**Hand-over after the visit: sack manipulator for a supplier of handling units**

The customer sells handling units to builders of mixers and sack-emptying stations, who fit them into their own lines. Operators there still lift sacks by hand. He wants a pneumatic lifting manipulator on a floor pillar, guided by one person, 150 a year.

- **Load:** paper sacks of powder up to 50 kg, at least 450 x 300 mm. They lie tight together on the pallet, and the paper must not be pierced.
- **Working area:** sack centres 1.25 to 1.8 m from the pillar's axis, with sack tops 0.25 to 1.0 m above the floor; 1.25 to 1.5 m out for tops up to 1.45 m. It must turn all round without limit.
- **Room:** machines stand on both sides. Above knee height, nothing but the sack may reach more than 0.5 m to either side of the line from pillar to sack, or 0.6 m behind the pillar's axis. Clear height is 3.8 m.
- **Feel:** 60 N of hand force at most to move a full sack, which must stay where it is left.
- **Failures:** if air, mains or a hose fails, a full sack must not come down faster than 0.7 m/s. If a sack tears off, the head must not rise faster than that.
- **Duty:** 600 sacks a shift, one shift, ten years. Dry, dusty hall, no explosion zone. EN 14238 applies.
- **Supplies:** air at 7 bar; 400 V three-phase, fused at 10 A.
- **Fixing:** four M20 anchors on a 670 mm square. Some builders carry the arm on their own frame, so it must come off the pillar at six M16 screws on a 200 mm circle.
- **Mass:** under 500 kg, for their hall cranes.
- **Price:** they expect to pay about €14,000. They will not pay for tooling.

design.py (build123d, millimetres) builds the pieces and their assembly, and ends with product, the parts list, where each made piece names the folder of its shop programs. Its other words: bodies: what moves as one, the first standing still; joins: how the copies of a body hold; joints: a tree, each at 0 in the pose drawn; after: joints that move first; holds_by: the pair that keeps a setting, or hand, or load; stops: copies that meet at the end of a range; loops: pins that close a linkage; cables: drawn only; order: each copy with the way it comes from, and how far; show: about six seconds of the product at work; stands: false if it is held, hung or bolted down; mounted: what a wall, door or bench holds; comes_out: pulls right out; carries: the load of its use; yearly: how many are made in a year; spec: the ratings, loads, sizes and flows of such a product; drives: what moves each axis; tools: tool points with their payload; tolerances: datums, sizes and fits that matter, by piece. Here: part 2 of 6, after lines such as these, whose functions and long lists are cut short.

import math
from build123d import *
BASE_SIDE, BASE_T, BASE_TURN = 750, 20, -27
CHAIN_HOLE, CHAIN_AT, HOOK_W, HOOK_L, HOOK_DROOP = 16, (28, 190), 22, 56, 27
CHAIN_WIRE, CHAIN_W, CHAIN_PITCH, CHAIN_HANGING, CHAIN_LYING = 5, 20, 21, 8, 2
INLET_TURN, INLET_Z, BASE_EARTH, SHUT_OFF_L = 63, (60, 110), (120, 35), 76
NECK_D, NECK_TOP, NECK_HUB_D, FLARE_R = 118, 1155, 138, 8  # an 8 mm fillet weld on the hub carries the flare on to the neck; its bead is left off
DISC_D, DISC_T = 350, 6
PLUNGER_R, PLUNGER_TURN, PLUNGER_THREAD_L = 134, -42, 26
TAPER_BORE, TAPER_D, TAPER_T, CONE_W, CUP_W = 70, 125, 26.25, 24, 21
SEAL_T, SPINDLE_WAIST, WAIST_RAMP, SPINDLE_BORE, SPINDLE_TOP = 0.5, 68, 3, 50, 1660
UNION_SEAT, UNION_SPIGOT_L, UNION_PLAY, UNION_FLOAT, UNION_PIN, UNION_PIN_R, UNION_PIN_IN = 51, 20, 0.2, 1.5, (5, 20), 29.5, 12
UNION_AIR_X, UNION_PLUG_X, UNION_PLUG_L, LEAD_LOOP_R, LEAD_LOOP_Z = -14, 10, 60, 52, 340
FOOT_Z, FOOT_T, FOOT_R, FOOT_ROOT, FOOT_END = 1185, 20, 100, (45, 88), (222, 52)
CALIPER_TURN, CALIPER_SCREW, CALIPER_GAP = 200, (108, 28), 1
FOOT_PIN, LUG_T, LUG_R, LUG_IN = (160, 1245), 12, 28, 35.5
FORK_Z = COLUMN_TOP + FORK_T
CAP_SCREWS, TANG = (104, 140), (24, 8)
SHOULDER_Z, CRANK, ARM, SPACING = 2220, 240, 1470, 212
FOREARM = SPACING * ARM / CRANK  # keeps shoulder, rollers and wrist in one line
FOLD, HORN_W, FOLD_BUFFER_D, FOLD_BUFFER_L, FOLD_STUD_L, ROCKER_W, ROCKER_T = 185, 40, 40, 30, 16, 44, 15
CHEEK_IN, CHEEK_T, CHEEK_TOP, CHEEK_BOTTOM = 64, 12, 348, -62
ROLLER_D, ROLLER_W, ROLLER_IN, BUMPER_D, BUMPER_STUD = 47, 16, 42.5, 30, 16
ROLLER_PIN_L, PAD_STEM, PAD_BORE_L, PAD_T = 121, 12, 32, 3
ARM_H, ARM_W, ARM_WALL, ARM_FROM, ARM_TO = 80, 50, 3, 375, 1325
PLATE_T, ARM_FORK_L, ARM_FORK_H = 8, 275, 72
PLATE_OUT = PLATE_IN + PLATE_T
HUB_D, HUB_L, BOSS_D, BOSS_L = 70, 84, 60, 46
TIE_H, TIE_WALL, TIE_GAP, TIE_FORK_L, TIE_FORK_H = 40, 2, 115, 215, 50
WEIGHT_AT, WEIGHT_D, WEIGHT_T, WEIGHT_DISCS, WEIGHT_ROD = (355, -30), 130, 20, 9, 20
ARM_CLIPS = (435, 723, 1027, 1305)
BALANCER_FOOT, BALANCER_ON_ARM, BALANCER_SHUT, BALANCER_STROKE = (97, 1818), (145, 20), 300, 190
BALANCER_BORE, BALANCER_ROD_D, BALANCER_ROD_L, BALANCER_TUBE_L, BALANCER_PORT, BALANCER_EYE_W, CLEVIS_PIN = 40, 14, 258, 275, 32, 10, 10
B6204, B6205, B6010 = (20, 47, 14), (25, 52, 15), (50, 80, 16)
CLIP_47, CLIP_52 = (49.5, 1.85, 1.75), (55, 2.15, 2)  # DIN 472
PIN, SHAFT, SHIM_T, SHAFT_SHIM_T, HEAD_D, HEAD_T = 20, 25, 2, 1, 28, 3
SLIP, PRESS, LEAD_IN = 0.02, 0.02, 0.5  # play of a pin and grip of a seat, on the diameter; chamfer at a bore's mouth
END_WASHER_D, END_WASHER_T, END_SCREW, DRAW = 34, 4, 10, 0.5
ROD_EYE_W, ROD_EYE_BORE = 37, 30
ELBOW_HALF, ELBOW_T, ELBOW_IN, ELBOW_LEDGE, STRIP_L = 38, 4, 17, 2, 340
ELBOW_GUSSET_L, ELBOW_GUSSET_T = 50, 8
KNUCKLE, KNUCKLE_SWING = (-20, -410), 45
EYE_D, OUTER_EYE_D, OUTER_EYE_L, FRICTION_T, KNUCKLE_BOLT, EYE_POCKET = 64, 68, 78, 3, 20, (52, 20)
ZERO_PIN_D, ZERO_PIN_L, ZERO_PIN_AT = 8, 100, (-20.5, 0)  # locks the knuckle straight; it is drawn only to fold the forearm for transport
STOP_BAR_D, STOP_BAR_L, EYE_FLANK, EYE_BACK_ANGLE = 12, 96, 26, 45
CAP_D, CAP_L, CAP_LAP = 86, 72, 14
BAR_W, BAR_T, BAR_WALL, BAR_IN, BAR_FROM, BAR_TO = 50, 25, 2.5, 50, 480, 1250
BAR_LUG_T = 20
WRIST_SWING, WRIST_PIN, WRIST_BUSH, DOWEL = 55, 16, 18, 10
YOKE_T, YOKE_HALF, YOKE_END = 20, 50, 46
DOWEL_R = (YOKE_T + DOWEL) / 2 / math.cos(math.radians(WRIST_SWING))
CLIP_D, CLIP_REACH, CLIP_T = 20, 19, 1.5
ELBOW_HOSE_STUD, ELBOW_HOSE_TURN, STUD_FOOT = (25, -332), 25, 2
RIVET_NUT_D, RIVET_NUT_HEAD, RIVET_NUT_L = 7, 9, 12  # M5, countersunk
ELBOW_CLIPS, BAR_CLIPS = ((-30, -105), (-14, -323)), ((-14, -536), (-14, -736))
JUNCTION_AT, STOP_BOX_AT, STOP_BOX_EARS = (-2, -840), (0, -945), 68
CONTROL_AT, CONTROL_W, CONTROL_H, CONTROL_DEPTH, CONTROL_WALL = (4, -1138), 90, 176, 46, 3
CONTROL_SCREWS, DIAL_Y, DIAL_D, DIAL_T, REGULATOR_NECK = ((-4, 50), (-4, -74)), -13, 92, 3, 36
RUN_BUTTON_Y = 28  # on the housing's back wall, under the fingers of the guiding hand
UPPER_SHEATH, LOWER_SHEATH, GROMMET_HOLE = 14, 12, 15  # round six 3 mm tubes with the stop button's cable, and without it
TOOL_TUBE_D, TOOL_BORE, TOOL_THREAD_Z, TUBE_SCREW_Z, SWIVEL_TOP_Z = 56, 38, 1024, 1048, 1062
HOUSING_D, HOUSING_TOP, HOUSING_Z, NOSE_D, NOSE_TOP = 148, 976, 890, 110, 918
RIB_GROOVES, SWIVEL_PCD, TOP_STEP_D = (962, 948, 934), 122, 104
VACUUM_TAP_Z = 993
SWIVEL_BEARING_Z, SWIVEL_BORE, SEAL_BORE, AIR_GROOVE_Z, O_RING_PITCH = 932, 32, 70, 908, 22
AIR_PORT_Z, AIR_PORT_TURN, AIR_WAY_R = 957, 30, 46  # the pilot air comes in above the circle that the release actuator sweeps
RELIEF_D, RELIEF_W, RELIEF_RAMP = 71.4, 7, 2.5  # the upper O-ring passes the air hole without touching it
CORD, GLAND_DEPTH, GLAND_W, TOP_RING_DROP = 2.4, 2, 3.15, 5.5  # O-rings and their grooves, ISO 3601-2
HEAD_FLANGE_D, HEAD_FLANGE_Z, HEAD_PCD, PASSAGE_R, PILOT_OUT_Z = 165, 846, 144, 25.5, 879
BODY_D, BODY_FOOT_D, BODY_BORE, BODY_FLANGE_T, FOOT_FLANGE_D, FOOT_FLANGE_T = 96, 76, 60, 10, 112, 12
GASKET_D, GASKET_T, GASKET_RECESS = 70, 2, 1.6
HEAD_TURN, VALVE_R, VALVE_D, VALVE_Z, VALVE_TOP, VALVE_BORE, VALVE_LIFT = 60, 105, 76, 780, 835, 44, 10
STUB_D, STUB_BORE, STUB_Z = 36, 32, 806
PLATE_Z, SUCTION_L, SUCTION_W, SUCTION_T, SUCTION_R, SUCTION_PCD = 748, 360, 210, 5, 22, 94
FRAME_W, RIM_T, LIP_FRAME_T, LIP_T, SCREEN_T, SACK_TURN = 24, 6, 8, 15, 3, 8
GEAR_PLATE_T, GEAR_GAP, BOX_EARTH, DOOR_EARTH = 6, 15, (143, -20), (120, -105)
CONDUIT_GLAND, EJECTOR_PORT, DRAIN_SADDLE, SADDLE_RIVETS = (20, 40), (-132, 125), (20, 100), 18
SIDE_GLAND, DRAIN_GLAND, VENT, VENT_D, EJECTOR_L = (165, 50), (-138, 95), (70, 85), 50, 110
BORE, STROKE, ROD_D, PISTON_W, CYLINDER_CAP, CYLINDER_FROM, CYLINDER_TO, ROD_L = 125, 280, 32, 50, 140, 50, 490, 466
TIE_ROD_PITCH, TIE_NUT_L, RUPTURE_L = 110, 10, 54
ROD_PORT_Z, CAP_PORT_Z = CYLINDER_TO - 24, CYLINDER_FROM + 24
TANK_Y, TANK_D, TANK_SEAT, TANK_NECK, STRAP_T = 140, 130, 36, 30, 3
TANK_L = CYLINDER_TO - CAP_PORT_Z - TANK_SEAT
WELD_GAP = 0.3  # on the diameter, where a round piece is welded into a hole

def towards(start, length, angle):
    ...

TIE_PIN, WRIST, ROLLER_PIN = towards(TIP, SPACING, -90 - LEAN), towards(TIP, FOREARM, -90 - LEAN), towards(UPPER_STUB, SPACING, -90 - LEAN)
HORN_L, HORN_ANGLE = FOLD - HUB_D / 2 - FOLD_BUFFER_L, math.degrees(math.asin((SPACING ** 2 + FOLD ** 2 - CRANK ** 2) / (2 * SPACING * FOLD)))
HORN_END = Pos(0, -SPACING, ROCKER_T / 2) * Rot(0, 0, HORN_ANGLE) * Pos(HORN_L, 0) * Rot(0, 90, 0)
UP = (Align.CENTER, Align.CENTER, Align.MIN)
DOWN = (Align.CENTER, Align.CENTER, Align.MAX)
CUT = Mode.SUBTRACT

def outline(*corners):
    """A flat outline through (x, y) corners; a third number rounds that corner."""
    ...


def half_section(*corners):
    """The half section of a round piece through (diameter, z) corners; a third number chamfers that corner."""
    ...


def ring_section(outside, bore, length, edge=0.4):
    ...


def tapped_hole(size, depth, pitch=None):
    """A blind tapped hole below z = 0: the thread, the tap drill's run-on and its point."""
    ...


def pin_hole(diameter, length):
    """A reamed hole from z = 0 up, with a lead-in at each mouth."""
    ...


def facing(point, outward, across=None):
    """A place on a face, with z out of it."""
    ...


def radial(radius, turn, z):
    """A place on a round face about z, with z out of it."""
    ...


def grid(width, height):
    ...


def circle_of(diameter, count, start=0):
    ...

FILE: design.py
# ---------------------------------------------------------------- arm, rocker and tie
def box_section(width, height, wall):
    with BuildSketch(Plane.YZ) as sketch:
        RectangleRounded(height, width, 2 * wall)
        RectangleRounded(height - 2 * wall, width - 2 * wall, wall, mode=CUT)
    return sketch.sketch


def housing_section(outside, length, bearing, circlip):
    """A boss bored right through, with a circlip groove behind each of its two bearings."""
    seat, width, (groove, groove_w, _) = bearing[1] - PRESS, bearing[2], circlip
    end, back = length / 2, length / 2 - width
    half = [(seat, back - groove_w), (groove, back - groove_w), (groove, back), (seat, back), (seat, end, LEAD_IN), (outside, end, 0.5)]
    return half_section(*half, *[(c[0], -c[1], *c[2:]) for c in reversed(half)])


def make_arm_tube():
    with BuildPart() as tube:
        extrude(box_section(ARM_W, ARM_H, ARM_WALL), ARM_FROM - ARM_TO)
        with Locations(*[facing((ARM_FROM - x, ARM_H / 2, 10 - CLIP_REACH), (0, 1, 0)) for x in ARM_CLIPS]):
            CounterSinkHole(RIVET_NUT_D / 2, RIVET_NUT_HEAD / 2, 2 * ARM_WALL, 90)
    return tube.part


def make_arm_plate():
    with BuildPart() as plate:
        with BuildSketch():
            add(outline((-470, 0, 6), (-445, -48, 10), (-380, -56, 40), (90, -56), towards(WEIGHT_AT, 44, -94), towards(WEIGHT_AT, 44, 84), (40, 48, 60), (-290, 48, 60), (-435, 36, 10)))
            with Locations(WEIGHT_AT):
                Circle(44)
                Circle((WEIGHT_ROD + 1) / 2, mode=CUT)
            Circle((HUB_D + WELD_GAP) / 2, mode=CUT)
            with Locations(BALANCER_ON_ARM):
                Circle((CLEVIS_PIN + 0.2) / 2, mode=CUT)
        extrude(amount=PLATE_T)
        with Locations((-CRANK, 0)):
            add(pin_hole(PIN, PLATE_T), mode=CUT)
    return plate.part


def make_arm_fork():
    with BuildPart() as fork:
        with BuildSketch():
            Circle(ARM_FORK_H / 2)
            add(outline((0, -ARM_FORK_H / 2), (ARM_FORK_L, -ARM_FORK_H / 2 + 4, 12), (ARM_FORK_L, ARM_FORK_H / 2 - 4, 12), (0, ARM_FORK_H / 2)))
        extrude(amount=PLATE_T)
        add(pin_hole(PIN, PLATE_T), mode=CUT)
    return fork.part


def make_arm_hub():
    with BuildPart() as hub:
        revolve(housing_section(HUB_D, HUB_L, B6205, CLIP_52), Axis.Z)
    return hub.part


def make_pivot_boss():
    with BuildPart() as boss:
        revolve(housing_section(BOSS_D, BOSS_L, B6204, CLIP_47), Axis.Z)
    return boss.part


def make_boss_sleeve():
    with BuildPart() as sleeve:
        revolve(ring_section(PIN + 7, PIN + 0.2, BOSS_L - 2 * B6204[2]), Axis.Z)
    return sleeve.part


def make_pivot_pin():
    length = 2 * PLATE_OUT - DRAW
    with BuildPart() as pin:
        revolve(half_section((0, -length), (PIN - SLIP, -length, 0.8), (PIN - SLIP, 0), (HEAD_D, 0), (HEAD_D, HEAD_T, 1), (0, HEAD_T)), Axis.Z)
        with Locations(facing((0, 0, -length), (0, 0, -1))):
            add(tapped_hole(END_SCREW, 20), mode=CUT)
    return pin.part


def make_rocker_web():
    """Its horn carries the fold buffer"""
    with BuildPart() as web:
        with BuildSketch():
            with Locations((0, -SPACING / 2)):
                Rectangle(ROCKER_W, SPACING)
            with Locations(Pos(0, -SPACING) * Rot(0, 0, HORN_ANGLE)):
                Rectangle(HORN_L, HORN_W, align=(Align.MIN, Align.CENTER))
            add(outline((0, -SPACING), towards((0, -SPACING), HORN_L - HORN_W, HORN_ANGLE), (0, 80 - SPACING)))
            with Locations((0, 0), (0, -SPACING)):
                Circle(BOSS_D / 2, mode=CUT)
        extrude(amount=ROCKER_T)
        with Locations(HORN_END):
            add(tapped_hole(8, FOLD_STUD_L + 2), mode=CUT)
    return web.part


def make_tie_tube():
    with BuildPart() as tube:
        extrude(box_section(ARM_W, TIE_H, TIE_WALL), ARM - CRANK - 2 * TIE_GAP)
    return tube.part


def make_tie_fork():
    with BuildPart() as fork:
        with BuildSketch():
            Circle(TIE_FORK_H / 2)
            add(outline((0, -TIE_FORK_H / 2), (TIE_FORK_L, -TIE_FORK_H / 2, 4), (TIE_FORK_L, TIE_FORK_H / 2, 4), (0, TIE_FORK_H / 2)))
        extrude(amount=PLATE_T)
        add(pin_hole(PIN, PLATE_T), mode=CUT)
    return fork.part


def make_roller_pin():
    end, floor = ROLLER_PIN_L / 2, ROLLER_PIN_L / 2 - PAD_BORE_L
    half = [(0, floor), (PAD_STEM, floor), (PAD_STEM, end), (PIN - SLIP, end, 0.5)]
    with BuildPart() as pin:
        revolve(half_section(*half, *[(c[0], -c[1], *c[2:]) for c in reversed(half)]), Axis.Z)
    return pin.part


def make_roller_sleeve():
    with BuildPart() as sleeve:
        revolve(ring_section(PIN + 7, PIN + 0.2, ROLLER_IN - PLATE_OUT), Axis.Z)
    return sleeve.part


def make_drag_pad():
    """Guides the roller pin between the cheeks and damps the forearm's swing"""
    with BuildPart() as pad:
        revolve(half_section((0, 0), (ROLLER_D - 0.3, 0, 0.8), (ROLLER_D - 0.3, -PAD_T), (PAD_STEM - 0.1, -PAD_T), (PAD_STEM - 0.1, -PAD_T - 10, 0.5), (0, -PAD_T - 10)), Axis.Z)
    return pad.part


SPRING_D, SPRING_WIRE = 11, 1.8
SPRING_L = CHEEK_IN - PAD_T - 10 - (ROLLER_PIN_L / 2 - PAD_BORE_L)


def make_pad_spring():
    with BuildPart() as spring:
        Cylinder(SPRING_D / 2, SPRING_L, align=UP)
        Hole(SPRING_D / 2 - SPRING_WIRE)
    return spring.part


def make_weight_disc():
    with BuildPart() as disc:
        revolve(half_section((WEIGHT_ROD + 1, 0), (WEIGHT_D, 0, 3), (WEIGHT_D, WEIGHT_T, 3), (WEIGHT_ROD + 1, WEIGHT_T)), Axis.Z)
    return disc.part


def make_weight_core():
    with BuildPart() as core:
        revolve(half_section((WEIGHT_ROD + 1, 0), (WEIGHT_D, 0, 3), (WEIGHT_D, ARM_W, 3), (WEIGHT_ROD + 1, ARM_W)), Axis.Z)
    return core.part


# ---------------------------------------------------------------- elbow and forearm
def make_elbow_plate():
    front, back = KNUCKLE[0] - EYE_FLANK, (ELBOW_HALF - KNUCKLE[0]) / math.sin(math.radians(EYE_BACK_ANGLE))
    with BuildPart() as plate:
        with BuildSketch():
            Circle(ELBOW_HALF)
            add(outline((-ELBOW_HALF, 0), (-ELBOW_HALF, -120, 200), (front, -SPACING + 20, 200), (front, KNUCKLE[1]), KNUCKLE, (*towards(KNUCKLE, back, 90 - EYE_BACK_ANGLE), 12), (ELBOW_HALF, 0)))
            with Locations((0, 0), (0, -SPACING)):
                Circle((BOSS_D + WELD_GAP) / 2, mode=CUT)
            with Locations(KNUCKLE):
                Circle(EYE_D / 2, mode=CUT)
        extrude(amount=ELBOW_T)
        with Locations(*[(x + CLIP_REACH, y, ELBOW_T) for x, y in ELBOW_CLIPS]):
            CounterSinkHole(RIVET_NUT_D / 2, RIVET_NUT_HEAD / 2, counter_sink_angle=90)
    return plate.part


def make_elbow_strip():
    with BuildPart() as strip:
        Box(2 * ELBOW_IN, STRIP_L, ELBOW_T, align=(Align.CENTER, Align.MAX, Align.MIN))
    return strip.part


def make_elbow_gusset():
    """Closes the elbow's box onto the middle eye, and takes the forearm's moment into it"""
    with BuildPart() as gusset:
        Box(2 * ELBOW_IN, ELBOW_GUSSET_L, ELBOW_GUSSET_T, align=(Align.CENTER, Align.MIN, Align.MIN))
    return gusset.part


def make_middle_eye():
    with BuildPart() as eye:
        revolve(ring_section(EYE_D, KNUCKLE_BOLT + 0.1, BOSS_L, 0.8), Axis.Z)
        with Locations(ZERO_PIN_AT):
            Hole(ZERO_PIN_D / 2)  # reamed with the outer eyes, with the forearm set straight
    return eye.part


def make_outer_eye():
    bore, (pocket, depth) = KNUCKLE_BOLT + 0.25, EYE_POCKET
    with BuildPart() as eye:
        revolve(half_section((bore, 0, 0.8), (OUTER_EYE_D, 0, 2), (OUTER_EYE_D, OUTER_EYE_L, 3), (pocket, OUTER_EYE_L, 0.8), (pocket, OUTER_EYE_L - depth), (bore, OUTER_EYE_L - depth)), Axis.Z)
        with Locations(ZERO_PIN_AT):
            Hole(ZERO_PIN_D / 2)
    return eye.part


def make_friction_disc():
    with BuildPart() as disc:
        Cylinder((EYE_D - 2) / 2, FRICTION_T, align=UP)
        Hole((KNUCKLE_BOLT + 6) / 2)
        with Locations(ZERO_PIN_AT):
            Hole((ZERO_PIN_D + 0.5) / 2)
    return disc.part


def make_stop_bar():
    with BuildPart() as bar:
        Cylinder(STOP_BAR_D / 2, STOP_BAR_L)
    return bar.part


def make_knuckle_cap():
    with BuildPart() as cap:
        revolve(half_section((OUTER_EYE_D + 0.3, 0, 0.5), (CAP_D, 0, 1), (CAP_D, CAP_L), (0, CAP_L), (0, CAP_L - 5), (OUTER_EYE_D - 6, CAP_L - 5), (OUTER_EYE_D - 6, CAP_LAP), (OUTER_EYE_D + 0.3, CAP_LAP)), Axis.Z)
        fillet(cap.edges().filter_by(GeomType.CIRCLE).sort_by(Axis.Z)[-1], 8)
        with Locations(radial(CAP_D / 2, 0, CAP_LAP / 2)):
            Hole(6 / 2, 12)  # M6
    return cap.part


def make_knuckle_lug():
    with BuildPart() as lug:
        with BuildSketch():
            add(outline((-BAR_W / 2, -BAR_FROM), (BAR_W / 2, -BAR_FROM), (BAR_W / 2, -BAR_FROM + 30, 20), towards(KNUCKLE, OUTER_EYE_D / 2 - 1, -8), KNUCKLE,
                        towards(KNUCKLE, OUTER_EYE_D / 2 - 1, -130), (-BAR_W / 2, -BAR_FROM + 16, 20)))
            with Locations(KNUCKLE):
                Circle(OUTER_EYE_D / 2, mode=CUT)
        extrude(amount=BAR_LUG_T)
    return lug.part


def bar_section():
    with BuildSketch(Plane.XZ) as sketch:
        RectangleRounded(BAR_W, BAR_T, 2 * BAR_WALL)
        RectangleRounded(BAR_W - 2 * BAR_WALL, BAR_T - 2 * BAR_WALL, BAR_WALL, mode=CUT)
    return sketch.sketch


STOP_BOX_SCREWS = [(STOP_BOX_AT[0], STOP_BOX_AT[1] + way * STOP_BOX_EARS / 2) for way in (-1, 1)]
BAR_HOLES = [*[(x + CLIP_REACH, y) for x, y in BAR_CLIPS], JUNCTION_AT, *STOP_BOX_SCREWS, *[(CONTROL_AT[0] + x, CONTROL_AT[1] + y) for x, y in CONTROL_SCREWS]]


def make_near_bar():
    with BuildPart() as bar:
        extrude(bar_section(), BAR_TO - BAR_FROM)
        with Locations(*[(x, y + BAR_FROM, BAR_T / 2) for x, y in BAR_HOLES]):
            CounterSinkHole(RIVET_NUT_D / 2, RIVET_NUT_HEAD / 2, 2 * BAR_WALL, 90)
    return bar.part


def make_far_bar():
    with BuildPart() as bar:
        extrude(bar_section(), BAR_TO - BAR_FROM)
        with Locations((0, -60, BAR_T / 2)):
            Hole(4 / 2, 2 * BAR_WALL)  # vent
    return bar.part


def make_bar_spacer():
    """Makes one fork of the two bars, far enough below the knuckle for its eyes to be drawn together"""
    with BuildPart() as spacer:
        Box(2 * BAR_IN, 60, 8)
    return spacer.part


def make_wrist_lug():
    with BuildPart() as lug:
        with BuildSketch():
            Circle(BAR_W / 2)
            Rectangle(BAR_W, FOREARM - BAR_TO, align=(Align.CENTER, Align.MIN))
        extrude(amount=BAR_LUG_T)
        add(pin_hole(WRIST_BUSH - PRESS, BAR_LUG_T), mode=CUT)
        with Locations((0, DOWEL_R)):
            add(pin_hole(DOWEL - PRESS, BAR_LUG_T), mode=CUT)
    return lug.part


def control_outline(inset=0.0):
    w, h, corner = CONTROL_W / 2 - inset, CONTROL_H / 2 - inset, 6 - inset
    return outline((-w, -h, corner), (w - 34 + 0.6 * inset, -h, corner), (w, -h + 46 - 0.6 * inset, corner), (w, h, corner), (-w, h, corner))


def make_control_plate():
    with BuildPart() as plate:
        with BuildSketch():
            add(control_outline())
            with Locations((-6, CONTROL_H / 2)):
                RectangleRounded(CONTROL_W - 12, 48, 6)
            with Locations(*CONTROL_SCREWS):
                Circle(5.5 / 2, mode=CUT)
        extrude(amount=2)
    return plate.part


GAUGE_ON = facing((8, CONTROL_H / 2, CONTROL_DEPTH / 2 + 3), (0, 1, 0))
BUTTON_ON = facing((CONTROL_W / 2 - 17, 23 - CONTROL_H / 2, CONTROL_DEPTH / 2), (46, -34, 0))
RUN_ON = facing((CONTROL_W / 2, RUN_BUTTON_Y, CONTROL_DEPTH / 2), (1, 0, 0))
LINE_HOLES = [(-29, way * CONTROL_H / 2, 13) for way in (-1, 1)]


def make_control_housing():
    with BuildPart() as housing:
        extrude(control_outline(), CONTROL_DEPTH)
        fillet(housing.edges().group_by(Axis.Z)[-1], 2)
        extrude(control_outline(CONTROL_WALL), CONTROL_DEPTH - CONTROL_WALL, mode=CUT)
        with Locations(*CONTROL_SCREWS):
            Cylinder(7, CONTROL_DEPTH - 1, align=UP)
        with Locations(*[(x, y, CONTROL_DEPTH) for x, y in CONTROL_SCREWS]):
            CounterBoreHole(5.6 / 2, 10 / 2, CONTROL_DEPTH - 6)
        with Locations((0, DIAL_Y, CONTROL_DEPTH)):
            Hole((REGULATOR_NECK + 0.6) / 2, 6)
        with Locations(GAUGE_ON, BUTTON_ON, RUN_ON):
            Hole(12.6 / 2, CONTROL_WALL + 1)
        with Locations(*[facing(p, (0, 1, 0)) for p in LINE_HOLES]):
            Hole(GROMMET_HOLE / 2, CONTROL_WALL + 1)
    return housing.part


DIAL_TICKS, TICK_STEP, TICK_FROM, TICK_TO = 11, 27, 33, 42


def make_dial():
    with BuildPart() as dial:
        Cylinder(DIAL_D / 2, DIAL_T, align=UP)
        Hole((REGULATOR_NECK + 0.5) / 2)
        with Locations((0, 0, DIAL_T)):
            with PolarLocations((TICK_FROM + TICK_TO) / 2, DIAL_TICKS, 90 - TICK_STEP * (DIAL_TICKS - 1) / 2, TICK_STEP * DIAL_TICKS):
                Box(TICK_TO - TICK_FROM, 0.2, 0.3, align=DOWN, mode=CUT)
    return dial.part


# ---------------------------------------------------------------- tool; z = 0 is each piece's lower seat
def make_yoke():
    with BuildPart() as yoke:
        side = [(YOKE_END / 2, -YOKE_HALF), (40, -14, 20), (40, 14, 20), (YOKE_END / 2, YOKE_HALF)]
        extrude(outline(*side, *[(-c[0], *c[1:]) for c in reversed(side)]), YOKE_T)
        Hole((TOOL_TUBE_D + WELD_GAP) / 2)
        with Locations(*[facing((0, way * YOKE_HALF, YOKE_T / 2), (0, way, 0)) for way in (-1, 1)]):
            Hole(12 / 2, YOKE_HALF - 20)  # M12
    return yoke.part


def make_tool_tube():
    top = round(WRIST[1]) + YOKE_T - TOOL_THREAD_Z
    with BuildPart() as tube:
        revolve(half_section((TOOL_BORE, 0), (TOOL_TUBE_D, 0, 1.5), (TOOL_TUBE_D, top, 1), (44, top), (44, top + 35, 1), (TOOL_BORE, top + 35)), Axis.Z)  # M56 x 2 below, hose spigot above
    return tube.part


def make_swivel_top():
    top, seat, spigot = SWIVEL_TOP_Z - HOUSING_TOP, TOOL_THREAD_Z - HOUSING_TOP, SWIVEL_BEARING_Z + 2 * B6010[2] + 0.2 - HOUSING_TOP
    pilot, floor, (low, high) = B6010[1] - 0.15, B6010[1] - 2 * GLAND_DEPTH, (way * GLAND_W / 2 - TOP_RING_DROP for way in (-1, 1))
    with BuildPart() as part:
        revolve(half_section((72, spigot), (pilot, spigot, 0.8), (pilot, low), (floor, low), (floor, high), (pilot, high), (pilot, 0), (140, 0), (140, 10, 2), (TOP_STEP_D, 10), (TOP_STEP_D, 24, 2),
                             (74, 24), (70, top, 1.5), (TOOL_TUBE_D, top), (TOOL_TUBE_D, seat + 4.15), (TOOL_TUBE_D + 0.5, seat + 4.15), (TOOL_TUBE_D + 0.5, seat), (TOOL_BORE, seat), (TOOL_BORE, 3), (72, 3)), Axis.Z)  # M56 x 2
        with Locations(*circle_of(SWIVEL_PCD, 6)):
            Hole(6.6 / 2)
        with Locations(radial(TOOL_TUBE_D / 2 + 8, 90, TUBE_SCREW_Z - HOUSING_TOP)):
            Hole(6 / 2, 12)  # M6, locks the tool tube's thread
        with Locations(radial(TOP_STEP_D / 2, 90, VACUUM_TAP_Z - HOUSING_TOP)):  # the grip is sensed here, ahead of hose and filter
            Cylinder(6 / 2, 9, align=DOWN, mode=CUT)  # M6
            Cylinder(5 / 2, (TOP_STEP_D - TOOL_BORE) / 2 + 2, align=DOWN, mode=CUT)
    return part.part


# Pilot air passes from its port down the wall and into the relief. The three drillings: thread and its depth, drill and its depth; the first two are plugged
AIR_WAYS = [(facing((*towards((0, 0), AIR_WAY_R, AIR_PORT_TURN), 0), (0, 0, -1)), 8, 11, 6.8, AIR_PORT_Z + 1 - HOUSING_Z),
            (radial(NOSE_D / 2, AIR_PORT_TURN, AIR_GROOVE_Z - HOUSING_Z), 6, 10, 5, (NOSE_D - SEAL_BORE) / 2 + 2),
            (radial(HOUSING_D / 2, AIR_PORT_TURN, AIR_PORT_Z - HOUSING_Z), 6, 9, 5, HOUSING_D / 2 - AIR_WAY_R)]


def make_swivel_housing():
    top, nose, seat = HOUSING_TOP - HOUSING_Z, NOSE_TOP - HOUSING_Z, SWIVEL_BEARING_Z - HOUSING_Z
    ribs = [c for z in reversed(RIB_GROOVES) for c in ((HOUSING_D, z - HOUSING_Z), (HOUSING_D - 10, z - HOUSING_Z), (HOUSING_D - 10, z - HOUSING_Z + 4.15), (HOUSING_D, z - HOUSING_Z + 4.15))]
    air = AIR_GROOVE_Z - HOUSING_Z
    relief = [(SEAL_BORE, air + RELIEF_W / 2 + RELIEF_RAMP), (RELIEF_D, air + RELIEF_W / 2), (RELIEF_D, air - RELIEF_W / 2), (SEAL_BORE, air - RELIEF_W / 2 - RELIEF_RAMP)]
    with BuildPart() as housing:
        revolve(half_section((SEAL_BORE, RELIEF_RAMP), (RELIEF_D, 0), (NOSE_D, 0, 1), (NOSE_D, nose), (HOUSING_D, nose, 2), *ribs, (HOUSING_D, top, 1),
                             (B6010[1] - PRESS, top, 1), (B6010[1] - PRESS, seat), (SEAL_BORE, seat), *relief), Axis.Z)
        with Locations(*[(x, y, top) for x, y in circle_of(SWIVEL_PCD, 6)]):
            add(tapped_hole(6, 13), mode=CUT)
        for at, size, tapped, drill, drilled in AIR_WAYS:
            with Locations(at):
                Cylinder(size / 2, tapped, align=DOWN, mode=CUT)
                Cylinder(drill / 2, drilled, align=DOWN, mode=CUT)
            with Locations(at * Pos(0, 0, -drilled)):
                Cone(0, drill / 2, 0.3 * drill, align=DOWN, mode=CUT)
    return housing.part


def make_swivel_shaft():
    seat, track = SWIVEL_BEARING_Z - HEAD_FLANGE_Z, SEAL_BORE - 0.5
    air, nut, gland = AIR_GROOVE_Z - HEAD_FLANGE_Z, SWIVEL_BEARING_Z + 2 * B6010[2] - HEAD_FLANGE_Z, SEAL_BORE - 2 * GLAND_DEPTH
    grooves = [c for z, width, floor in ((air - O_RING_PITCH / 2, GLAND_W, gland), (air, 6, gland - 1), (air + O_RING_PITCH / 2, GLAND_W, gland))
               for c in ((track, z - width / 2), (floor, z - width / 2), (floor, z + width / 2), (track, z + width / 2))]
    neck = HOUSING_Z - 2 - HEAD_FLANGE_Z
    with BuildPart() as part:
        revolve(half_section((SWIVEL_BORE, 0), (HEAD_FLANGE_D, 0, 1), (HEAD_FLANGE_D, 12, 1), (132, 12), (120, 24), (120, neck, 2), (track, neck), *grooves, (track, seat - 2, 1), (58, seat - 2), (58, seat),
                             (B6010[0], seat), (B6010[0], nut - 3), (B6010[0] - 2.4, nut - 3), (B6010[0] - 2.4, nut), (B6010[0], nut), (B6010[0], nut + 12, 1), (SWIVEL_BORE, nut + 12)), Axis.Z)  # M50 x 1.5
        with Locations(*circle_of(HEAD_PCD, 4, 45)):
            Hole(8 / 2)  # M8
        # Pilot air passes from the middle groove down the wall and out to the release actuator
        with Locations(facing((0, PASSAGE_R, 0), (0, 0, -1))):
            Cylinder(10 / 2, 14, align=DOWN, mode=CUT)  # M10 for the plug
            Cylinder(8.5 / 2, air + 3, align=DOWN, mode=CUT)
        with Locations(radial(track / 2, 90, air)):
            Cylinder(4 / 2, track / 2 - PASSAGE_R, align=DOWN, mode=CUT)
        with Locations(radial(60, 90, PILOT_OUT_Z - HEAD_FLANGE_Z)):
            Cylinder(6 / 2, 9, align=DOWN, mode=CUT)  # M6
            Cylinder(5 / 2, 60 - PASSAGE_R, align=DOWN, mode=CUT)
    return part.part


def make_valve_body():
    top = HEAD_FLANGE_Z - PLATE_Z
    with BuildPart() as body:
        revolve(half_section((BODY_BORE, 2), (BODY_FOOT_D - 6, 2, 1), (BODY_FOOT_D - 6, FOOT_FLANGE_T), (BODY_FOOT_D, FOOT_FLANGE_T), (BODY_D, 38), (BODY_D, top - BODY_FLANGE_T),
                             (HEAD_FLANGE_D, top - BODY_FLANGE_T, 1), (HEAD_FLANGE_D, top, 1), (GASKET_D + 1, top), (GASKET_D + 1, top - GASKET_RECESS),
                             (SWIVEL_BORE, top - GASKET_RECESS), (SWIVEL_BORE, top - BODY_FLANGE_T), (BODY_BORE, top - BODY_FLANGE_T)), Axis.Z)
        with Locations(*circle_of(HEAD_PCD, 4, 45)):
            Hole(9 / 2)
        with Locations(radial(BODY_D / 2, 180, STUB_Z - PLATE_Z)):
            Hole(STUB_D / 2, 26)
    return body.part


def make_valve_foot():
    with BuildPart() as foot:
        Cylinder(FOOT_FLANGE_D / 2, FOOT_FLANGE_T, align=UP)
        Hole((BODY_FOOT_D - 5.6) / 2)
        with Locations(*circle_of(SUCTION_PCD, 4, 45)):
            Hole(8 / 2)  # M8
    return foot.part


STUB_FROM, STUB_TO = BODY_BORE / 2 + 4, VALVE_R - VALVE_BORE / 2 - 4


def make_valve_stub():
    with BuildPart() as stub:
        with BuildSketch():
            Circle(STUB_D / 2)
            Circle(STUB_BORE / 2, mode=CUT)
        extrude(amount=STUB_TO - STUB_FROM)
    return stub.part


def make_valve_barrel():
    top = VALVE_TOP - VALVE_Z
    with BuildPart() as barrel:
        revolve(half_section((VALVE_BORE, 0, 0.5), (VALVE_D, 0, 4), (VALVE_D, top, 2), (22, top), (22, top - 10), (VALVE_BORE, top - 10)), Axis.Z)  # M22 x 1.5
        with Locations(radial(VALVE_D / 2, 0, STUB_Z - VALVE_Z)):
            Hole(STUB_D / 2, 26)
    return barrel.part


def make_poppet():
    with BuildPart() as poppet:
        revolve(half_section((10, -7), (VALVE_BORE + 16, -7, 1), (VALVE_BORE + 16, -2), (24, -2), (24, 9, 1), (10, 9)), Axis.Z)  # M10
    return poppet.part


def make_poppet_seal():
    with BuildPart() as seal:
        Cylinder((VALVE_BORE + 16) / 2, 2, align=UP)
        Hole(24.5 / 2)
    return seal.part


def make_flange_gasket():
    """As thick as it is cut; the flanges close metal to metal and squeeze it by a fifth"""
    with BuildPart() as gasket:
        Cylinder(GASKET_D / 2, GASKET_T, align=UP)
        Hole(SWIVEL_BORE / 2 + 1)
    return gasket.part


# The frames' screws: five along each side and two across each end
FRAME_SCREWS = [*[(k * (SUCTION_L - 70) / 4, way * (SUCTION_W - FRAME_W) / 2) for way in (-1, 1) for k in range(-2, 3)],
                *[(way * (SUCTION_L - FRAME_W) / 2, k * (SUCTION_W - 70) / 3) for way in (-1, 1) for k in (-1, 1)]]


def frame_outline():
    with BuildSketch() as sketch:
        RectangleRounded(SUCTION_L, SUCTION_W, SUCTION_R)
        RectangleRounded(SUCTION_L - 2 * FRAME_W, SUCTION_W - 2 * FRAME_W, 8, mode=CUT)
    return sketch.sketch


def make_suction_plate():
    with BuildPart() as plate:
        with BuildSketch():
            RectangleRounded(SUCTION_L, SUCTION_W, SUCTION_R)
            Circle(BODY_BORE / 2, mode=CUT)
            with Locations(*circle_of(SUCTION_PCD, 4, 45)):
                Circle(9 / 2, mode=CUT)
            with Locations(*FRAME_SCREWS):
                Circle(6.6 / 2, mode=CUT)
        extrude(amount=SUCTION_T)
    return plate.part


def make_rim_frame():
    with BuildPart() as frame:
        extrude(frame_outline(), RIM_T)
        with Locations(*FRAME_SCREWS):
            Hole(6.6 / 2)
    return frame.part


def make_lip_frame():
    with BuildPart() as frame:
        extrude(frame_outline(), LIP_FRAME_T)
        with Locations(*FRAME_SCREWS):
            Hole(6 / 2)  # M6
    return frame.part


def make_suction_lip():
    with BuildPart() as lip:
        extrude(frame_outline(), LIP_T)
    return lip.part


def make_screen():
    with BuildPart() as screen:
        with BuildSketch():
            Circle(FOOT_FLANGE_D / 2)
            with Locations(*circle_of(SUCTION_PCD, 4, 45)):
                Circle(9 / 2, mode=CUT)
            with Locations((0, 0), *circle_of(22, 6), *circle_of(46, 12)):
                Circle(9 / 2, mode=CUT)
        extrude(amount=SCREEN_T)
    return screen.part


# ---------------------------------------------------------------- standard parts
ACROSS_FLATS = {5: 8, 6: 10, 8: 13, 10: 16, 12: 18, 16: 24, 20: 30}


def hexagon(across_flats):
    with BuildSketch() as sketch:
        RegularPolygon(across_flats / 2, 6, major_radius=False)
    return sketch.sketch


def shank(size, length):
    return half_section((0, 0), (size, 0), (size, -length, 0.6), (0, -length))


def cap_screw(size, length):
    """ISO 4762"""
    head, key = {5: (8.5, 4), 6: (10, 5), 8: (13, 6), 10: (16, 8), 20: (30, 17)}[size]
    with BuildPart() as screw:
        revolve(shank(size, length), Axis.Z)
        revolve(half_section((0, 0), (head, 0), (head, size, size / 12), (0, size)), Axis.Z)
        extrude(Pos(0, 0, size) * hexagon(key), -0.55 * size, mode=CUT)
    return screw.part


def button_screw(size, length):
    """ISO 7380"""
    head, high, key = {5: (9.5, 2.75, 3), 6: (10.5, 3.3, 4), 8: (14, 4.4, 5)}[size]
    with BuildPart() as screw:
        revolve(shank(size, length), Axis.Z)
        revolve(half_section((0, 0), (head, 0), (head, 0.15 * high), (0.85 * head, 0.55 * high), (0.5 * head, high), (0, high)), Axis.Z)
        extrude(Pos(0, 0, high) * hexagon(key), -0.6 * high, mode=CUT)
    return screw.part


def hex_bolt(size, length):
    """ISO 4017"""
    with BuildPart() as bolt:
        revolve(shank(size, length), Axis.Z)
        extrude(hexagon(ACROSS_FLATS[size]), {8: 5.3, 10: 6.4, 12: 7.5, 16: 10}[size])
    return bolt.part


def set_screw(size, length):
    """ISO 4026"""
    with BuildPart() as screw:
        revolve(shank(size, length), Axis.Z)
        extrude(hexagon(size / 2), -0.4 * length, mode=CUT)
    return screw.part


def nut(size, high, across_flats=None, collar=0):
    """A hexagon nut; with a collar, a nylon-insert nut."""
    across_flats = across_flats or ACROSS_FLATS[size]
    with BuildPart() as part:
        extrude(hexagon(across_flats), high)
        if collar:
            revolve(half_section((0, high), (0.94 * across_flats, high), (0.8 * across_flats, high + collar), (0, high + collar)), Axis.Z)
        Hole(size / 2)
    return part.part


def ring(outside, bore, length):
    """A washer, shim, spacer or plain tube."""
    with BuildPart() as part:
        Cylinder(outside / 2, length, align=UP)
        Hole(bore / 2)
    return part.part


def dowel(size, length):
    with BuildPart() as pin:
        revolve(half_section((0, 0), (size, 0, size / 10), (size, length, size / 10), (0, length)), Axis.Z)
    return pin.part


def inner_ring(bore, outside, width):
    return ring(bore + 0.32 * (outside - bore), bore, width)


def outer_ring(bore, outside, width):
    """With its balls or rollers, and its seals."""
    with BuildPart() as part:
        race = bore + 0.32 * (outside - bore) + 0.4
        revolve(half_section((race, 0), (outside, 0, 0.3), (outside, width, 0.3), (race, width)), Axis.Z)
    return part.part


def raceway(bore, outside, width, play):
    """The side of the inner ring that the balls run on."""
    race = bore + 0.32 * (outside - bore) + play
    return [(race, 0), (race, width / 2 - 4 + play), (race - 4, width / 2 - 2 + play), (race - 4, width / 2 + 2 - play), (race, width / 2 + 4 - play), (race, width)]


def make_swivel_bearing_inner():
    with BuildPart() as part:
        revolve(half_section((B6010[0], 0), *raceway(*B6010, 0), (B6010[0], B6010[2])), Axis.Z)
    return part.part


def make_swivel_bearing_outer():
    with BuildPart() as part:  # with its balls and seals
        revolve(half_section((B6010[1], 0, 0.3), *raceway(*B6010, 0.04), (B6010[1], B6010[2], 0.3)), Axis.Z)
    return part.part


def circlip(outside, inside, thickness):
    with BuildPart() as clip:
        add(ring(outside, inside, thickness))
        Box(outside, 5, thickness, align=(Align.MIN, Align.CENTER, Align.MIN), mode=CUT)
    return clip.part

def slotted_nut(size, outside, high):
    """A KM bearing nut."""
    with BuildPart() as part:
        revolve(half_section((size, 0), (outside - 12, 0), (outside, 2), (outside, high, 1), (size, high)), Axis.Z)
        with PolarLocations(outside / 2, 4):
            Box(6, 7, 2 * high, mode=CUT)
    return part.part


def o_ring(bore, cord):
    with BuildPart() as part:
        Torus((bore + cord) / 2, cord / 2)
    return part.part


def rivet_nut():
    with BuildPart() as part:  # without the bulge that setting raises behind the wall
        revolve(half_section((5, 0), (RIVET_NUT_HEAD, 0), (RIVET_NUT_D, (RIVET_NUT_D - RIVET_NUT_HEAD) / 2), (RIVET_NUT_D, -RIVET_NUT_L, 0.4), (5, -RIVET_NUT_L)), Axis.Z)
    return part.part


def rivet(size, grip):
    with BuildPart() as part:
        revolve(half_section((0, 0.6 * size), (1.1 * size, 0.45 * size), (1.75 * size, 0), (size, 0), (size, -grip), (1.75 * size, -grip), (1.1 * size, -grip - 0.45 * size), (0, -grip - 0.6 * size)), Axis.Z)
    return part.part


def stand_off():
    """Bolts a cabinet to the column, and carries its gear plate."""
    with BuildPart() as bolt:
        revolve(shank(8, 14), Axis.Z)
        extrude(hexagon(13), GEAR_GAP)
        with Locations((0, 0, GEAR_GAP)):
            Hole(8 / 2, 12)
    return bolt.part


def clevis_pin():
    """Its shank points to -z, with a circlip's groove beyond the grip."""
    shank_d, groove = CLEVIS_PIN - 0.05, -2 * PLATE_OUT - 0.5
    with BuildPart() as pin:
        revolve(half_section((0, 4), (18, 4, 1), (18, 0), (shank_d, 0), (shank_d, groove), (9.6, groove), (9.6, groove - 1.1), (shank_d, groove - 1.1), (shank_d, -70, 0.8), (0, -70)), Axis.Z)
    return pin.part


def weld_stud():
    with BuildPart() as stud:
        revolve(half_section((0, 0), (12, 0), (12, STUD_FOOT), (6, STUD_FOOT), (6, 10, 0.6), (0, 10)), Axis.Z)
    return stud.part


def ring_terminal():
    with BuildPart() as terminal:
        Cylinder(6, 1, align=UP)
        with Locations((0, 8)):
            Box(5, 10, 1, align=UP)
        with Locations(facing((0, 10, 2.5), (0, 1, 0))):
            Cylinder(2.6, 8, align=UP)
        Hole(6.4 / 2)
    return terminal.part


def hose_clamp(hose, spigot):
    with BuildPart() as clamp:  # with the hose's wall under its band
        Cylinder(hose / 2 + 1, 9)
        with Locations(facing((hose / 2 + 4, 0, 0), (0, 1, 0))):
            Cylinder(4, 18)
        Hole(spigot / 2)
    return clamp.part


def gland(thread, bore):
    """A cable gland; its thread points to -z."""
    with BuildPart() as part:
        Cylinder(thread / 2, 8, align=DOWN)
        extrude(hexagon(thread + 3), 3.5)
        revolve(half_section((0, 3.5), (thread - 1, 3.5), (thread - 1, 7), (thread + 5, 7), (thread + 5, 20), (thread - 1, 25), (0, 25)), Axis.Z)
        Hole(bore / 2)
    return part.part


def hose_tail(thread, length):
    with BuildPart() as part:
        Cylinder(thread / 2, length, align=DOWN)
        extrude(hexagon(thread + 10), 10)
        Cylinder(38 / 2, 36, align=UP)
        Hole(min(thread - 7, 32) / 2)
    return part.part


def make_ejector():
    """Holds the hose tail in the cabinet's wall. A flap shuts it while it rests; the whistle screws into its supply chamber."""
    with BuildPart() as ejector:
        extrude(hexagon(41), 14)
        Cylinder(18, EJECTOR_L, align=UP)
        Cylinder(33 / 2, 9, align=UP, mode=CUT)
        with Locations((0, -9, EJECTOR_L), (0, 9, EJECTOR_L)):
            Hole(6 / 2, 8)
    return ejector.part


def make_whistle():
    with BuildPart() as whistle:
        revolve(half_section((0, -6), (6, -6), (6, 0), (14, 0), (14, 24, 2), (0, 24)), Axis.Z)
        with Locations((5, 0, 12)):
            Box(6, 14, 4, mode=CUT)
    return whistle.part


def make_vent():
    """A sintered silencer; its thread points to -z."""
    with BuildPart() as vent:
        revolve(half_section((VENT_D - 8, -9), (VENT_D, -9, 0.5), (VENT_D, 0), (VENT_D + 8, 0), (VENT_D + 8, 10, 3), (0, 10), (0, 7), (VENT_D - 8, 7)), Axis.Z)
    return vent.part


def make_drain_saddle():
    """The 6 mm tube runs along y."""
    with BuildPart() as saddle:
        with BuildSketch(Plane.XZ):
            Rectangle(SADDLE_RIVETS + 8, 1, align=(Align.CENTER, Align.MIN))
            add(outline((-4, 0), (4, 0), (4, 7, 3.9), (-4, 7, 3.9)))
            add(outline((-3, 0), (3, 0), (3, 6, 2.9), (-3, 6, 2.9)), mode=CUT)
        extrude(amount=5, both=True)
        with GridLocations(SADDLE_RIVETS, 0, 2, 1):
            Hole(3.1 / 2)
    return saddle.part


def push_in_fitting(tube):
    with BuildPart() as part:
        Cylinder(6 / 2, 5, align=DOWN)
        extrude(hexagon(10), 7)
        Cylinder(9 / 2, 15, align=UP)
        Hole(3 / 2)
        with Locations((0, 0, 15)):
            Hole(tube / 2, 12)
    return part.part


def p_clip(size, reach, hole):
    """The conduit or hose runs along y over its origin; its screw stands at that reach on x."""
    with BuildPart() as clip:
        with BuildSketch(Plane.XZ):
            with Locations((0, size / 2 + CLIP_T)):
                Circle(size / 2 + CLIP_T)
            Rectangle(reach + hole + 0.5, CLIP_T, align=Align.MIN)
            with Locations((0, size / 2 + CLIP_T)):
                Circle(size / 2, mode=CUT)
        extrude(amount=hole + 0.5, both=True)
        with Locations((reach, 0)):
            Hole(hole / 2)
    return clip.part


# ---------------------------------------------------------------- bought units
def make_anchor():
    with BuildPart() as stud:  # the length in the floor is left off
        revolve(half_section((0, 0), (20, 0), (20, BASE_T + 42, 1.5), (0, BASE_T + 42)), Axis.Z)
    return stud.part


def chain_link(length, width):
    """Its sizes are those of the wire's middle line."""
    with BuildSketch() as oval:
        SlotOverall(length, width)
    path = oval.sketch.wire()
    with BuildPart() as link:
        with BuildSketch(Plane(path @ 0, z_dir=path % 0)):
            Circle(CHAIN_WIRE / 2)
        sweep(path=path)
    return link.part


def make_hose_chain():
    """A restraint for the supply hose. Its snap hook lies along x from the hole in the gusset, and its end on the base plate."""
    link = chain_link(CHAIN_PITCH + CHAIN_WIRE - 0.5, CHAIN_W - CHAIN_WIRE)
    hook = Rot(0, HOOK_DROOP, 0) * Pos(HOOK_L / 2 + 3.8, 0)
    top = Pos(hook.position) * Pos(10, 16, -1.5)
    with BuildPart() as chain:
        with Locations(hook):
            add(chain_link(HOOK_L, HOOK_W))
        with Locations(*[top * Pos(0, 0, -(k + 0.5) * CHAIN_PITCH) * Rot(0, 90, 0) * Rot(90 * k, 0, 0) for k in range(CHAIN_HANGING)]):
            add(link)
        with Locations(*[top * Pos(0, (k + 0.5) * CHAIN_PITCH - 2, 4 - CHAIN_HANGING * CHAIN_PITCH) * Rot(0, 0, 90) * Rot(90 * k + 90, 0, 0) for k in range(CHAIN_LYING)]):
            add(link)
    return chain.part


def make_mains_socket():
    with BuildPart() as socket:
        revolve(half_section((0, -9), (20, -9, 1), (20, 0), (23, 0), (23, 30, 1), (19, 30), (19, 12), (0, 12)), Axis.Z)
        extrude(hexagon(27), 6)
        with Locations((0, 0, 12)):
            with PolarLocations(5.5, 5):
                Cylinder(1, 12, align=UP)
        with Locations((9, 0, 12)):
            Box(2, 2, 18, align=UP)  # the key
    return socket.part


def make_shut_off_valve():
    """Its sleeve slides to shut and vent, and then takes a padlock."""
    with BuildPart() as valve:
        revolve(half_section((9, -8), (16, -8, 0.5), (16, 0), (22, 0), (22, 16), (34, 16, 2), (34, 52, 2), (22, 52), (22, SHUT_OFF_L, 1), (9, SHUT_OFF_L)), Axis.Z)
        extrude(hexagon(24), 8)
    return valve.part


def grommet(bore):
    """For the control housing's wall; z = 0 is the wall's outer face."""
    with BuildPart() as part:
        revolve(half_section((bore, 2), (GROMMET_HOLE + 4, 2, 1), (GROMMET_HOLE + 4, 0), (GROMMET_HOLE, 0), (GROMMET_HOLE, -CONTROL_WALL), (GROMMET_HOLE + 1.5, -CONTROL_WALL),
                             (GROMMET_HOLE - 0.5, -CONTROL_WALL - 3), (bore, -CONTROL_WALL - 3)), Axis.Z)
    return part.part


def make_fold_buffer():
    with BuildPart() as buffer:
        revolve(shank(8, FOLD_STUD_L), Axis.Z)
        revolve(half_section((0, 0), (FOLD_BUFFER_D, 0), (FOLD_BUFFER_D, FOLD_BUFFER_L, 3), (0, FOLD_BUFFER_L)), Axis.Z)
    return buffer.part


def make_taper_cone():
    with BuildPart() as cone:  # with its rollers
        revolve(half_section((TAPER_BORE, 0, 1), (90, 0), (90, 3), (116, TAPER_T - CUP_W), (106, CONE_W), (TAPER_BORE, CONE_W, 1)), Axis.Z)
    return cone.part


def make_taper_cup():
    with BuildPart() as cup:
        revolve(half_section((116.1, TAPER_T - CUP_W), (TAPER_D, TAPER_T - CUP_W), (TAPER_D, TAPER_T, 1), (104.9, TAPER_T)), Axis.Z)
    return cup.part


def make_slew_seal():
    """A sheet steel dish, clamped under the lower cone; its rim runs on the cup's face."""
    rim, cup = TAPER_D - 3, TAPER_T - CUP_W + SEAL_T
    with BuildPart() as seal:
        revolve(half_section((TAPER_BORE + 0.2, 0), (rim, 0), (rim, cup), (rim - 2 * SEAL_T, cup), (rim - 2 * SEAL_T, SEAL_T), (TAPER_BORE + 0.2, SEAL_T)), Axis.Z)
    return seal.part


def make_union_stator():
    """A slot in its collar takes the spindle's pin. Below it stand a push-in fitting for the air and a keyed socket for the mains."""
    spigot = UNION_SEAT - UNION_PLAY
    with BuildPart() as stator:
        revolve(half_section((0, -UNION_SPIGOT_L), (spigot, -UNION_SPIGOT_L, 1), (spigot, 0), (66, 0), (66, 14), (36, 14), (36, 72), (44, 72), (44, 80), (0, 80)), Axis.Z)
        with BuildSketch():
            with Locations((UNION_PIN_R + 3, 0)):
                SlotCenterToCenter(7, UNION_PIN[0] + UNION_PLAY)
        extrude(amount=10, mode=CUT)
        with Locations((UNION_AIR_X, 0, -UNION_SPIGOT_L)):
            Cylinder(8, 20, align=DOWN)
            Cylinder(4.5, 20, align=DOWN, mode=CUT)
        with Locations((UNION_PLUG_X, 0, -UNION_SPIGOT_L)):
            Cylinder(23 / 2, 12, align=DOWN)
    return stator.part


def make_union_rotor():
    with BuildPart() as rotor:
        top = FORK_Z - UNION_FLOAT - SPINDLE_TOP
        revolve(half_section((36.1, 14.2), (64, 14.2), (64, top, 2), (0, top), (0, 80.1), (44.1, 80.1), (44.1, 71.9), (36.1, 71.9)), Axis.Z)
        with Locations((0, 0, top)):
            Box(*TANG, 10, align=UP)
    return rotor.part


def make_union_plug():
    """Hangs from z = 0 by its coupling nut."""
    with BuildPart() as plug:
        revolve(half_section((23, 0), (26, 0), (26, -44), (18, -48), (18, -UNION_PLUG_L, 2), (0, -UNION_PLUG_L), (0, -13), (23, -13)), Axis.Z)
    return plug.part


def make_parking_plunger():
    """In its rest position; let go, its round-nosed 10 mm pin rises 12 mm, 8 of them in the foot plate."""
    with BuildPart() as plunger:
        revolve(half_section((0, -32), (28, -32, 3), (28, -14, 2), (16, -12), (16, -6), (22, -6), (22, 0), (16, 0), (16, PLUNGER_THREAD_L, 1), (0, PLUNGER_THREAD_L)), Axis.Z)
    return plunger.part


def make_brake_caliper():
    """Its origin is on the slew axis, level with the top of the foot plate."""
    disc, rim = NECK_TOP - FOOT_Z - FOOT_T, DISC_D / 2
    with BuildPart() as caliper:
        with BuildSketch(Plane.XZ):
            add(outline((CALIPER_SCREW[0] - 14, 0), (rim - 22, 0), (rim - 22, disc + DISC_T + CALIPER_GAP), (rim + 3, disc + DISC_T + CALIPER_GAP), (rim + 3, disc - CALIPER_GAP),
                        (rim - 22, disc - CALIPER_GAP), (rim - 22, disc - 20, 4), (rim + 28, disc - 20, 8), (rim + 28, 0), (rim + 28, 10), (CALIPER_SCREW[0] - 14, 10)))
        extrude(amount=40, both=True)
        with BuildSketch(Plane.XY.offset(10)):
            with Locations((rim - 11, 0)):
                RectangleRounded(76, 76, 10)
        extrude(amount=45)
        with Locations(*[(rim - 11 + x, y, 55) for x, y in grid(56, 56)]):
            Hole(5, 4)
        with Locations(*[facing((rim + 28, y, disc + 4), (1, 0, 0)) for y in (-24, 24)]):
            Cylinder(8, 10, align=UP)
        with Locations(*[(CALIPER_SCREW[0], way * CALIPER_SCREW[1]) for way in (-1, 1)]):
            Hole(11 / 2)
    return caliper.part


ROD_PORT_ON, GAUGE_PORT_ON, CAP_PORT_ON = (radial(CYLINDER_CAP / 2, turn, z) for turn, z in ((0, ROD_PORT_Z), (-90, ROD_PORT_Z), (90, CAP_PORT_Z)))
TIE_NUT_ONS = [Pos(x, y, CYLINDER_TO + TIE_NUT_L) for x, y in grid(TIE_ROD_PITCH, TIE_ROD_PITCH)]


def make_cylinder_barrel():
    """Along z from its rear eye, whose axis is y."""
    floor = CYLINDER_FROM + 55
    with BuildPart() as barrel:
        with BuildSketch(Plane.XZ):
            Circle(26)
            Rectangle(52, CYLINDER_FROM, align=(Align.CENTER, Align.MIN))
            Circle((SHAFT + 0.05) / 2, mode=CUT)
        extrude(amount=LUG_IN - 0.3, both=True)
        with BuildSketch(Plane.XY.offset(CYLINDER_FROM), Plane.XY.offset(CYLINDER_TO - 45)):
            RectangleRounded(CYLINDER_CAP, CYLINDER_CAP, 16)
        extrude(amount=45)
        with Locations((0, 0, CYLINDER_FROM)):
            Cylinder(BORE / 2 + 3.5, CYLINDER_TO - CYLINDER_FROM, align=UP)
            Cylinder(30, CYLINDER_TO - CYLINDER_FROM + 10, align=UP)
            with GridLocations(TIE_ROD_PITCH, TIE_ROD_PITCH, 2, 2):
                Cylinder(6, CYLINDER_TO - CYLINDER_FROM, align=UP)
        for at in TIE_NUT_ONS:
            extrude(at * hexagon(18), -TIE_NUT_L)
        with Locations(*TIE_NUT_ONS):
            Hole(12 / 2, 20)  # M12, ISO 15552
        with Locations((0, 0, floor)):
            Cylinder(BORE / 2, STROKE + PISTON_W, align=UP, mode=CUT)
            Cylinder((ROD_D + 0.1) / 2, CYLINDER_TO, align=UP, mode=CUT)
        # A G1/2 port takes air to the rod side, and a G1 port oil to the cap side
        for at, size, passage, inner in ((ROD_PORT_ON, 21, 12, floor + STROKE + PISTON_W - 2), (CAP_PORT_ON, 33, 26, floor + 2)):
            with Locations(at):
                Hole(size / 2, 28 + passage / 2)
            with Locations(Pos((at * Pos(0, 0, -26)).position) * Pos(0, 0, (inner - at.position.Z) / 2)):
                Cylinder(passage / 2, abs(inner - at.position.Z), mode=CUT)
        with Locations(GAUGE_PORT_ON):
            Hole(2, 8)  # the rod side's gauge port; its 0.5 mm drilling is left off
    return barrel.part


def make_cylinder_rod():
    """Piston, rod and rod eye; its origin is the middle of the eye."""
    with BuildPart() as rod:
        revolve(half_section((0, -ROD_L), (BORE - 0.1, -ROD_L, 2), (BORE - 0.1, PISTON_W - ROD_L, 2), (ROD_D, PISTON_W - ROD_L), (ROD_D, -55), (37, -55), (37, -20), (0, -20)), Axis.Z)
        extrude(Pos(0, 0, -68) * hexagon(41), 13)
        with BuildSketch(Plane.XZ):
            Circle(30)
        extrude(amount=ROD_EYE_W / 2, both=True)
        with Locations(Rot(90, 0, 0)):
            Hole(ROD_EYE_BORE / 2)
    return rod.part


def make_blocking_valve():
    with BuildPart() as valve:
        Cylinder(21 / 2, 12, align=DOWN)
        extrude(hexagon(27), 8)
        Cylinder(15, 42, align=UP)
        with Locations(facing((0, 0, 24), (0, -1, 0))):
            Cylinder(9, 34, align=UP)
            Cylinder(5, 34, align=UP, mode=CUT)
        with Locations((0, 0, -12)):
            Cylinder(6, 43, align=UP, mode=CUT)
        with Locations(facing((0, 16, 36), (0, 1, 0))):
            Hole(3, 8)  # the pilot port
        with Locations((0, 0, 42)):
            Cylinder(5, 6, align=UP)  # the bleed button
    return valve.part


def make_rupture_valve():
    """Air passes freely into the cylinder. Too fast a flow out of it shuts the valve, which opens again when both sides are level."""
    with BuildPart() as valve:
        Cylinder(21 / 2, 12, align=DOWN)
        extrude(hexagon(30), RUPTURE_L)
        with Locations((0, 0, RUPTURE_L)):
            CounterBoreHole(6, 21 / 2, 14)
    return valve.part


TANK_SEAT_ON = facing((-TANK_SEAT, 0, TANK_Y - CYLINDER_CAP / 2), (-1, 0, 0))


def make_overspeed_valve():
    """An angle valve, set upright by its lock nut; the tank screws into its outlet."""
    corner = TANK_SEAT_ON.position.Z
    with BuildPart() as valve:
        revolve(half_section((0, -14), (33, -14, 1), (33, 0), (44, 0), (44, corner + 24, 3), (0, corner + 24)), Axis.Z)
        extrude(hexagon(46), 10)
        with Locations(TANK_SEAT_ON):
            Cylinder(21, TANK_SEAT, align=DOWN)
            Cylinder(25 / 2, TANK_SEAT, align=DOWN, mode=CUT)
            Cylinder(33 / 2, 16, align=DOWN, mode=CUT)  # G1
        with Locations((0, 0, -14)):
            Cylinder(26 / 2, corner + 28, align=UP, mode=CUT)
    return valve.part


def make_oil_tank():
    """A length of cylinder tube between two caps, with a breather in its filler neck; the baffle over its port is left off"""
    with BuildPart() as tank:
        revolve(half_section((25, -14), (33, -14, 1), (33, 0), (40, 0), (40, 10), (TANK_D, 10, 3), (TANK_D, TANK_L, 3), (TANK_NECK, TANK_L), (TANK_NECK, TANK_L + 26, 2),
                             (4, TANK_L + 26), (4, TANK_L - 10), (BORE, TANK_L - 10), (BORE, 20), (25, 20)), Axis.Z)
        extrude(hexagon(41), 10)
        Cylinder(25 / 2, 10, align=UP, mode=CUT)
    return tank.part


BALANCER_PORT_ON, HOLDING_INLET_ON = radial(BALANCER_BORE / 2 + 2, -90, BALANCER_PORT), facing((16, 0, 20), (1, 0, 0))


def make_holding_valve():
    """A banjo; its push-in inlet points along x."""
    with BuildPart() as valve:
        revolve(half_section((0, -7), (10, -7, 0.5), (10, 0), (15, 0), (15, 26, 1), (0, 26)), Axis.Z)
        with Locations(HOLDING_INLET_ON):
            Cylinder(4.5, 16, align=DOWN)
            Hole(2, 8)
    return valve.part


def balancer_eye():
    with BuildPart() as eye:
        with BuildSketch(Plane.XZ):
            Circle(CLEVIS_PIN)
            Circle((CLEVIS_PIN + 0.1) / 2, mode=CUT)
        extrude(amount=BALANCER_EYE_W / 2, both=True)
    return eye.part
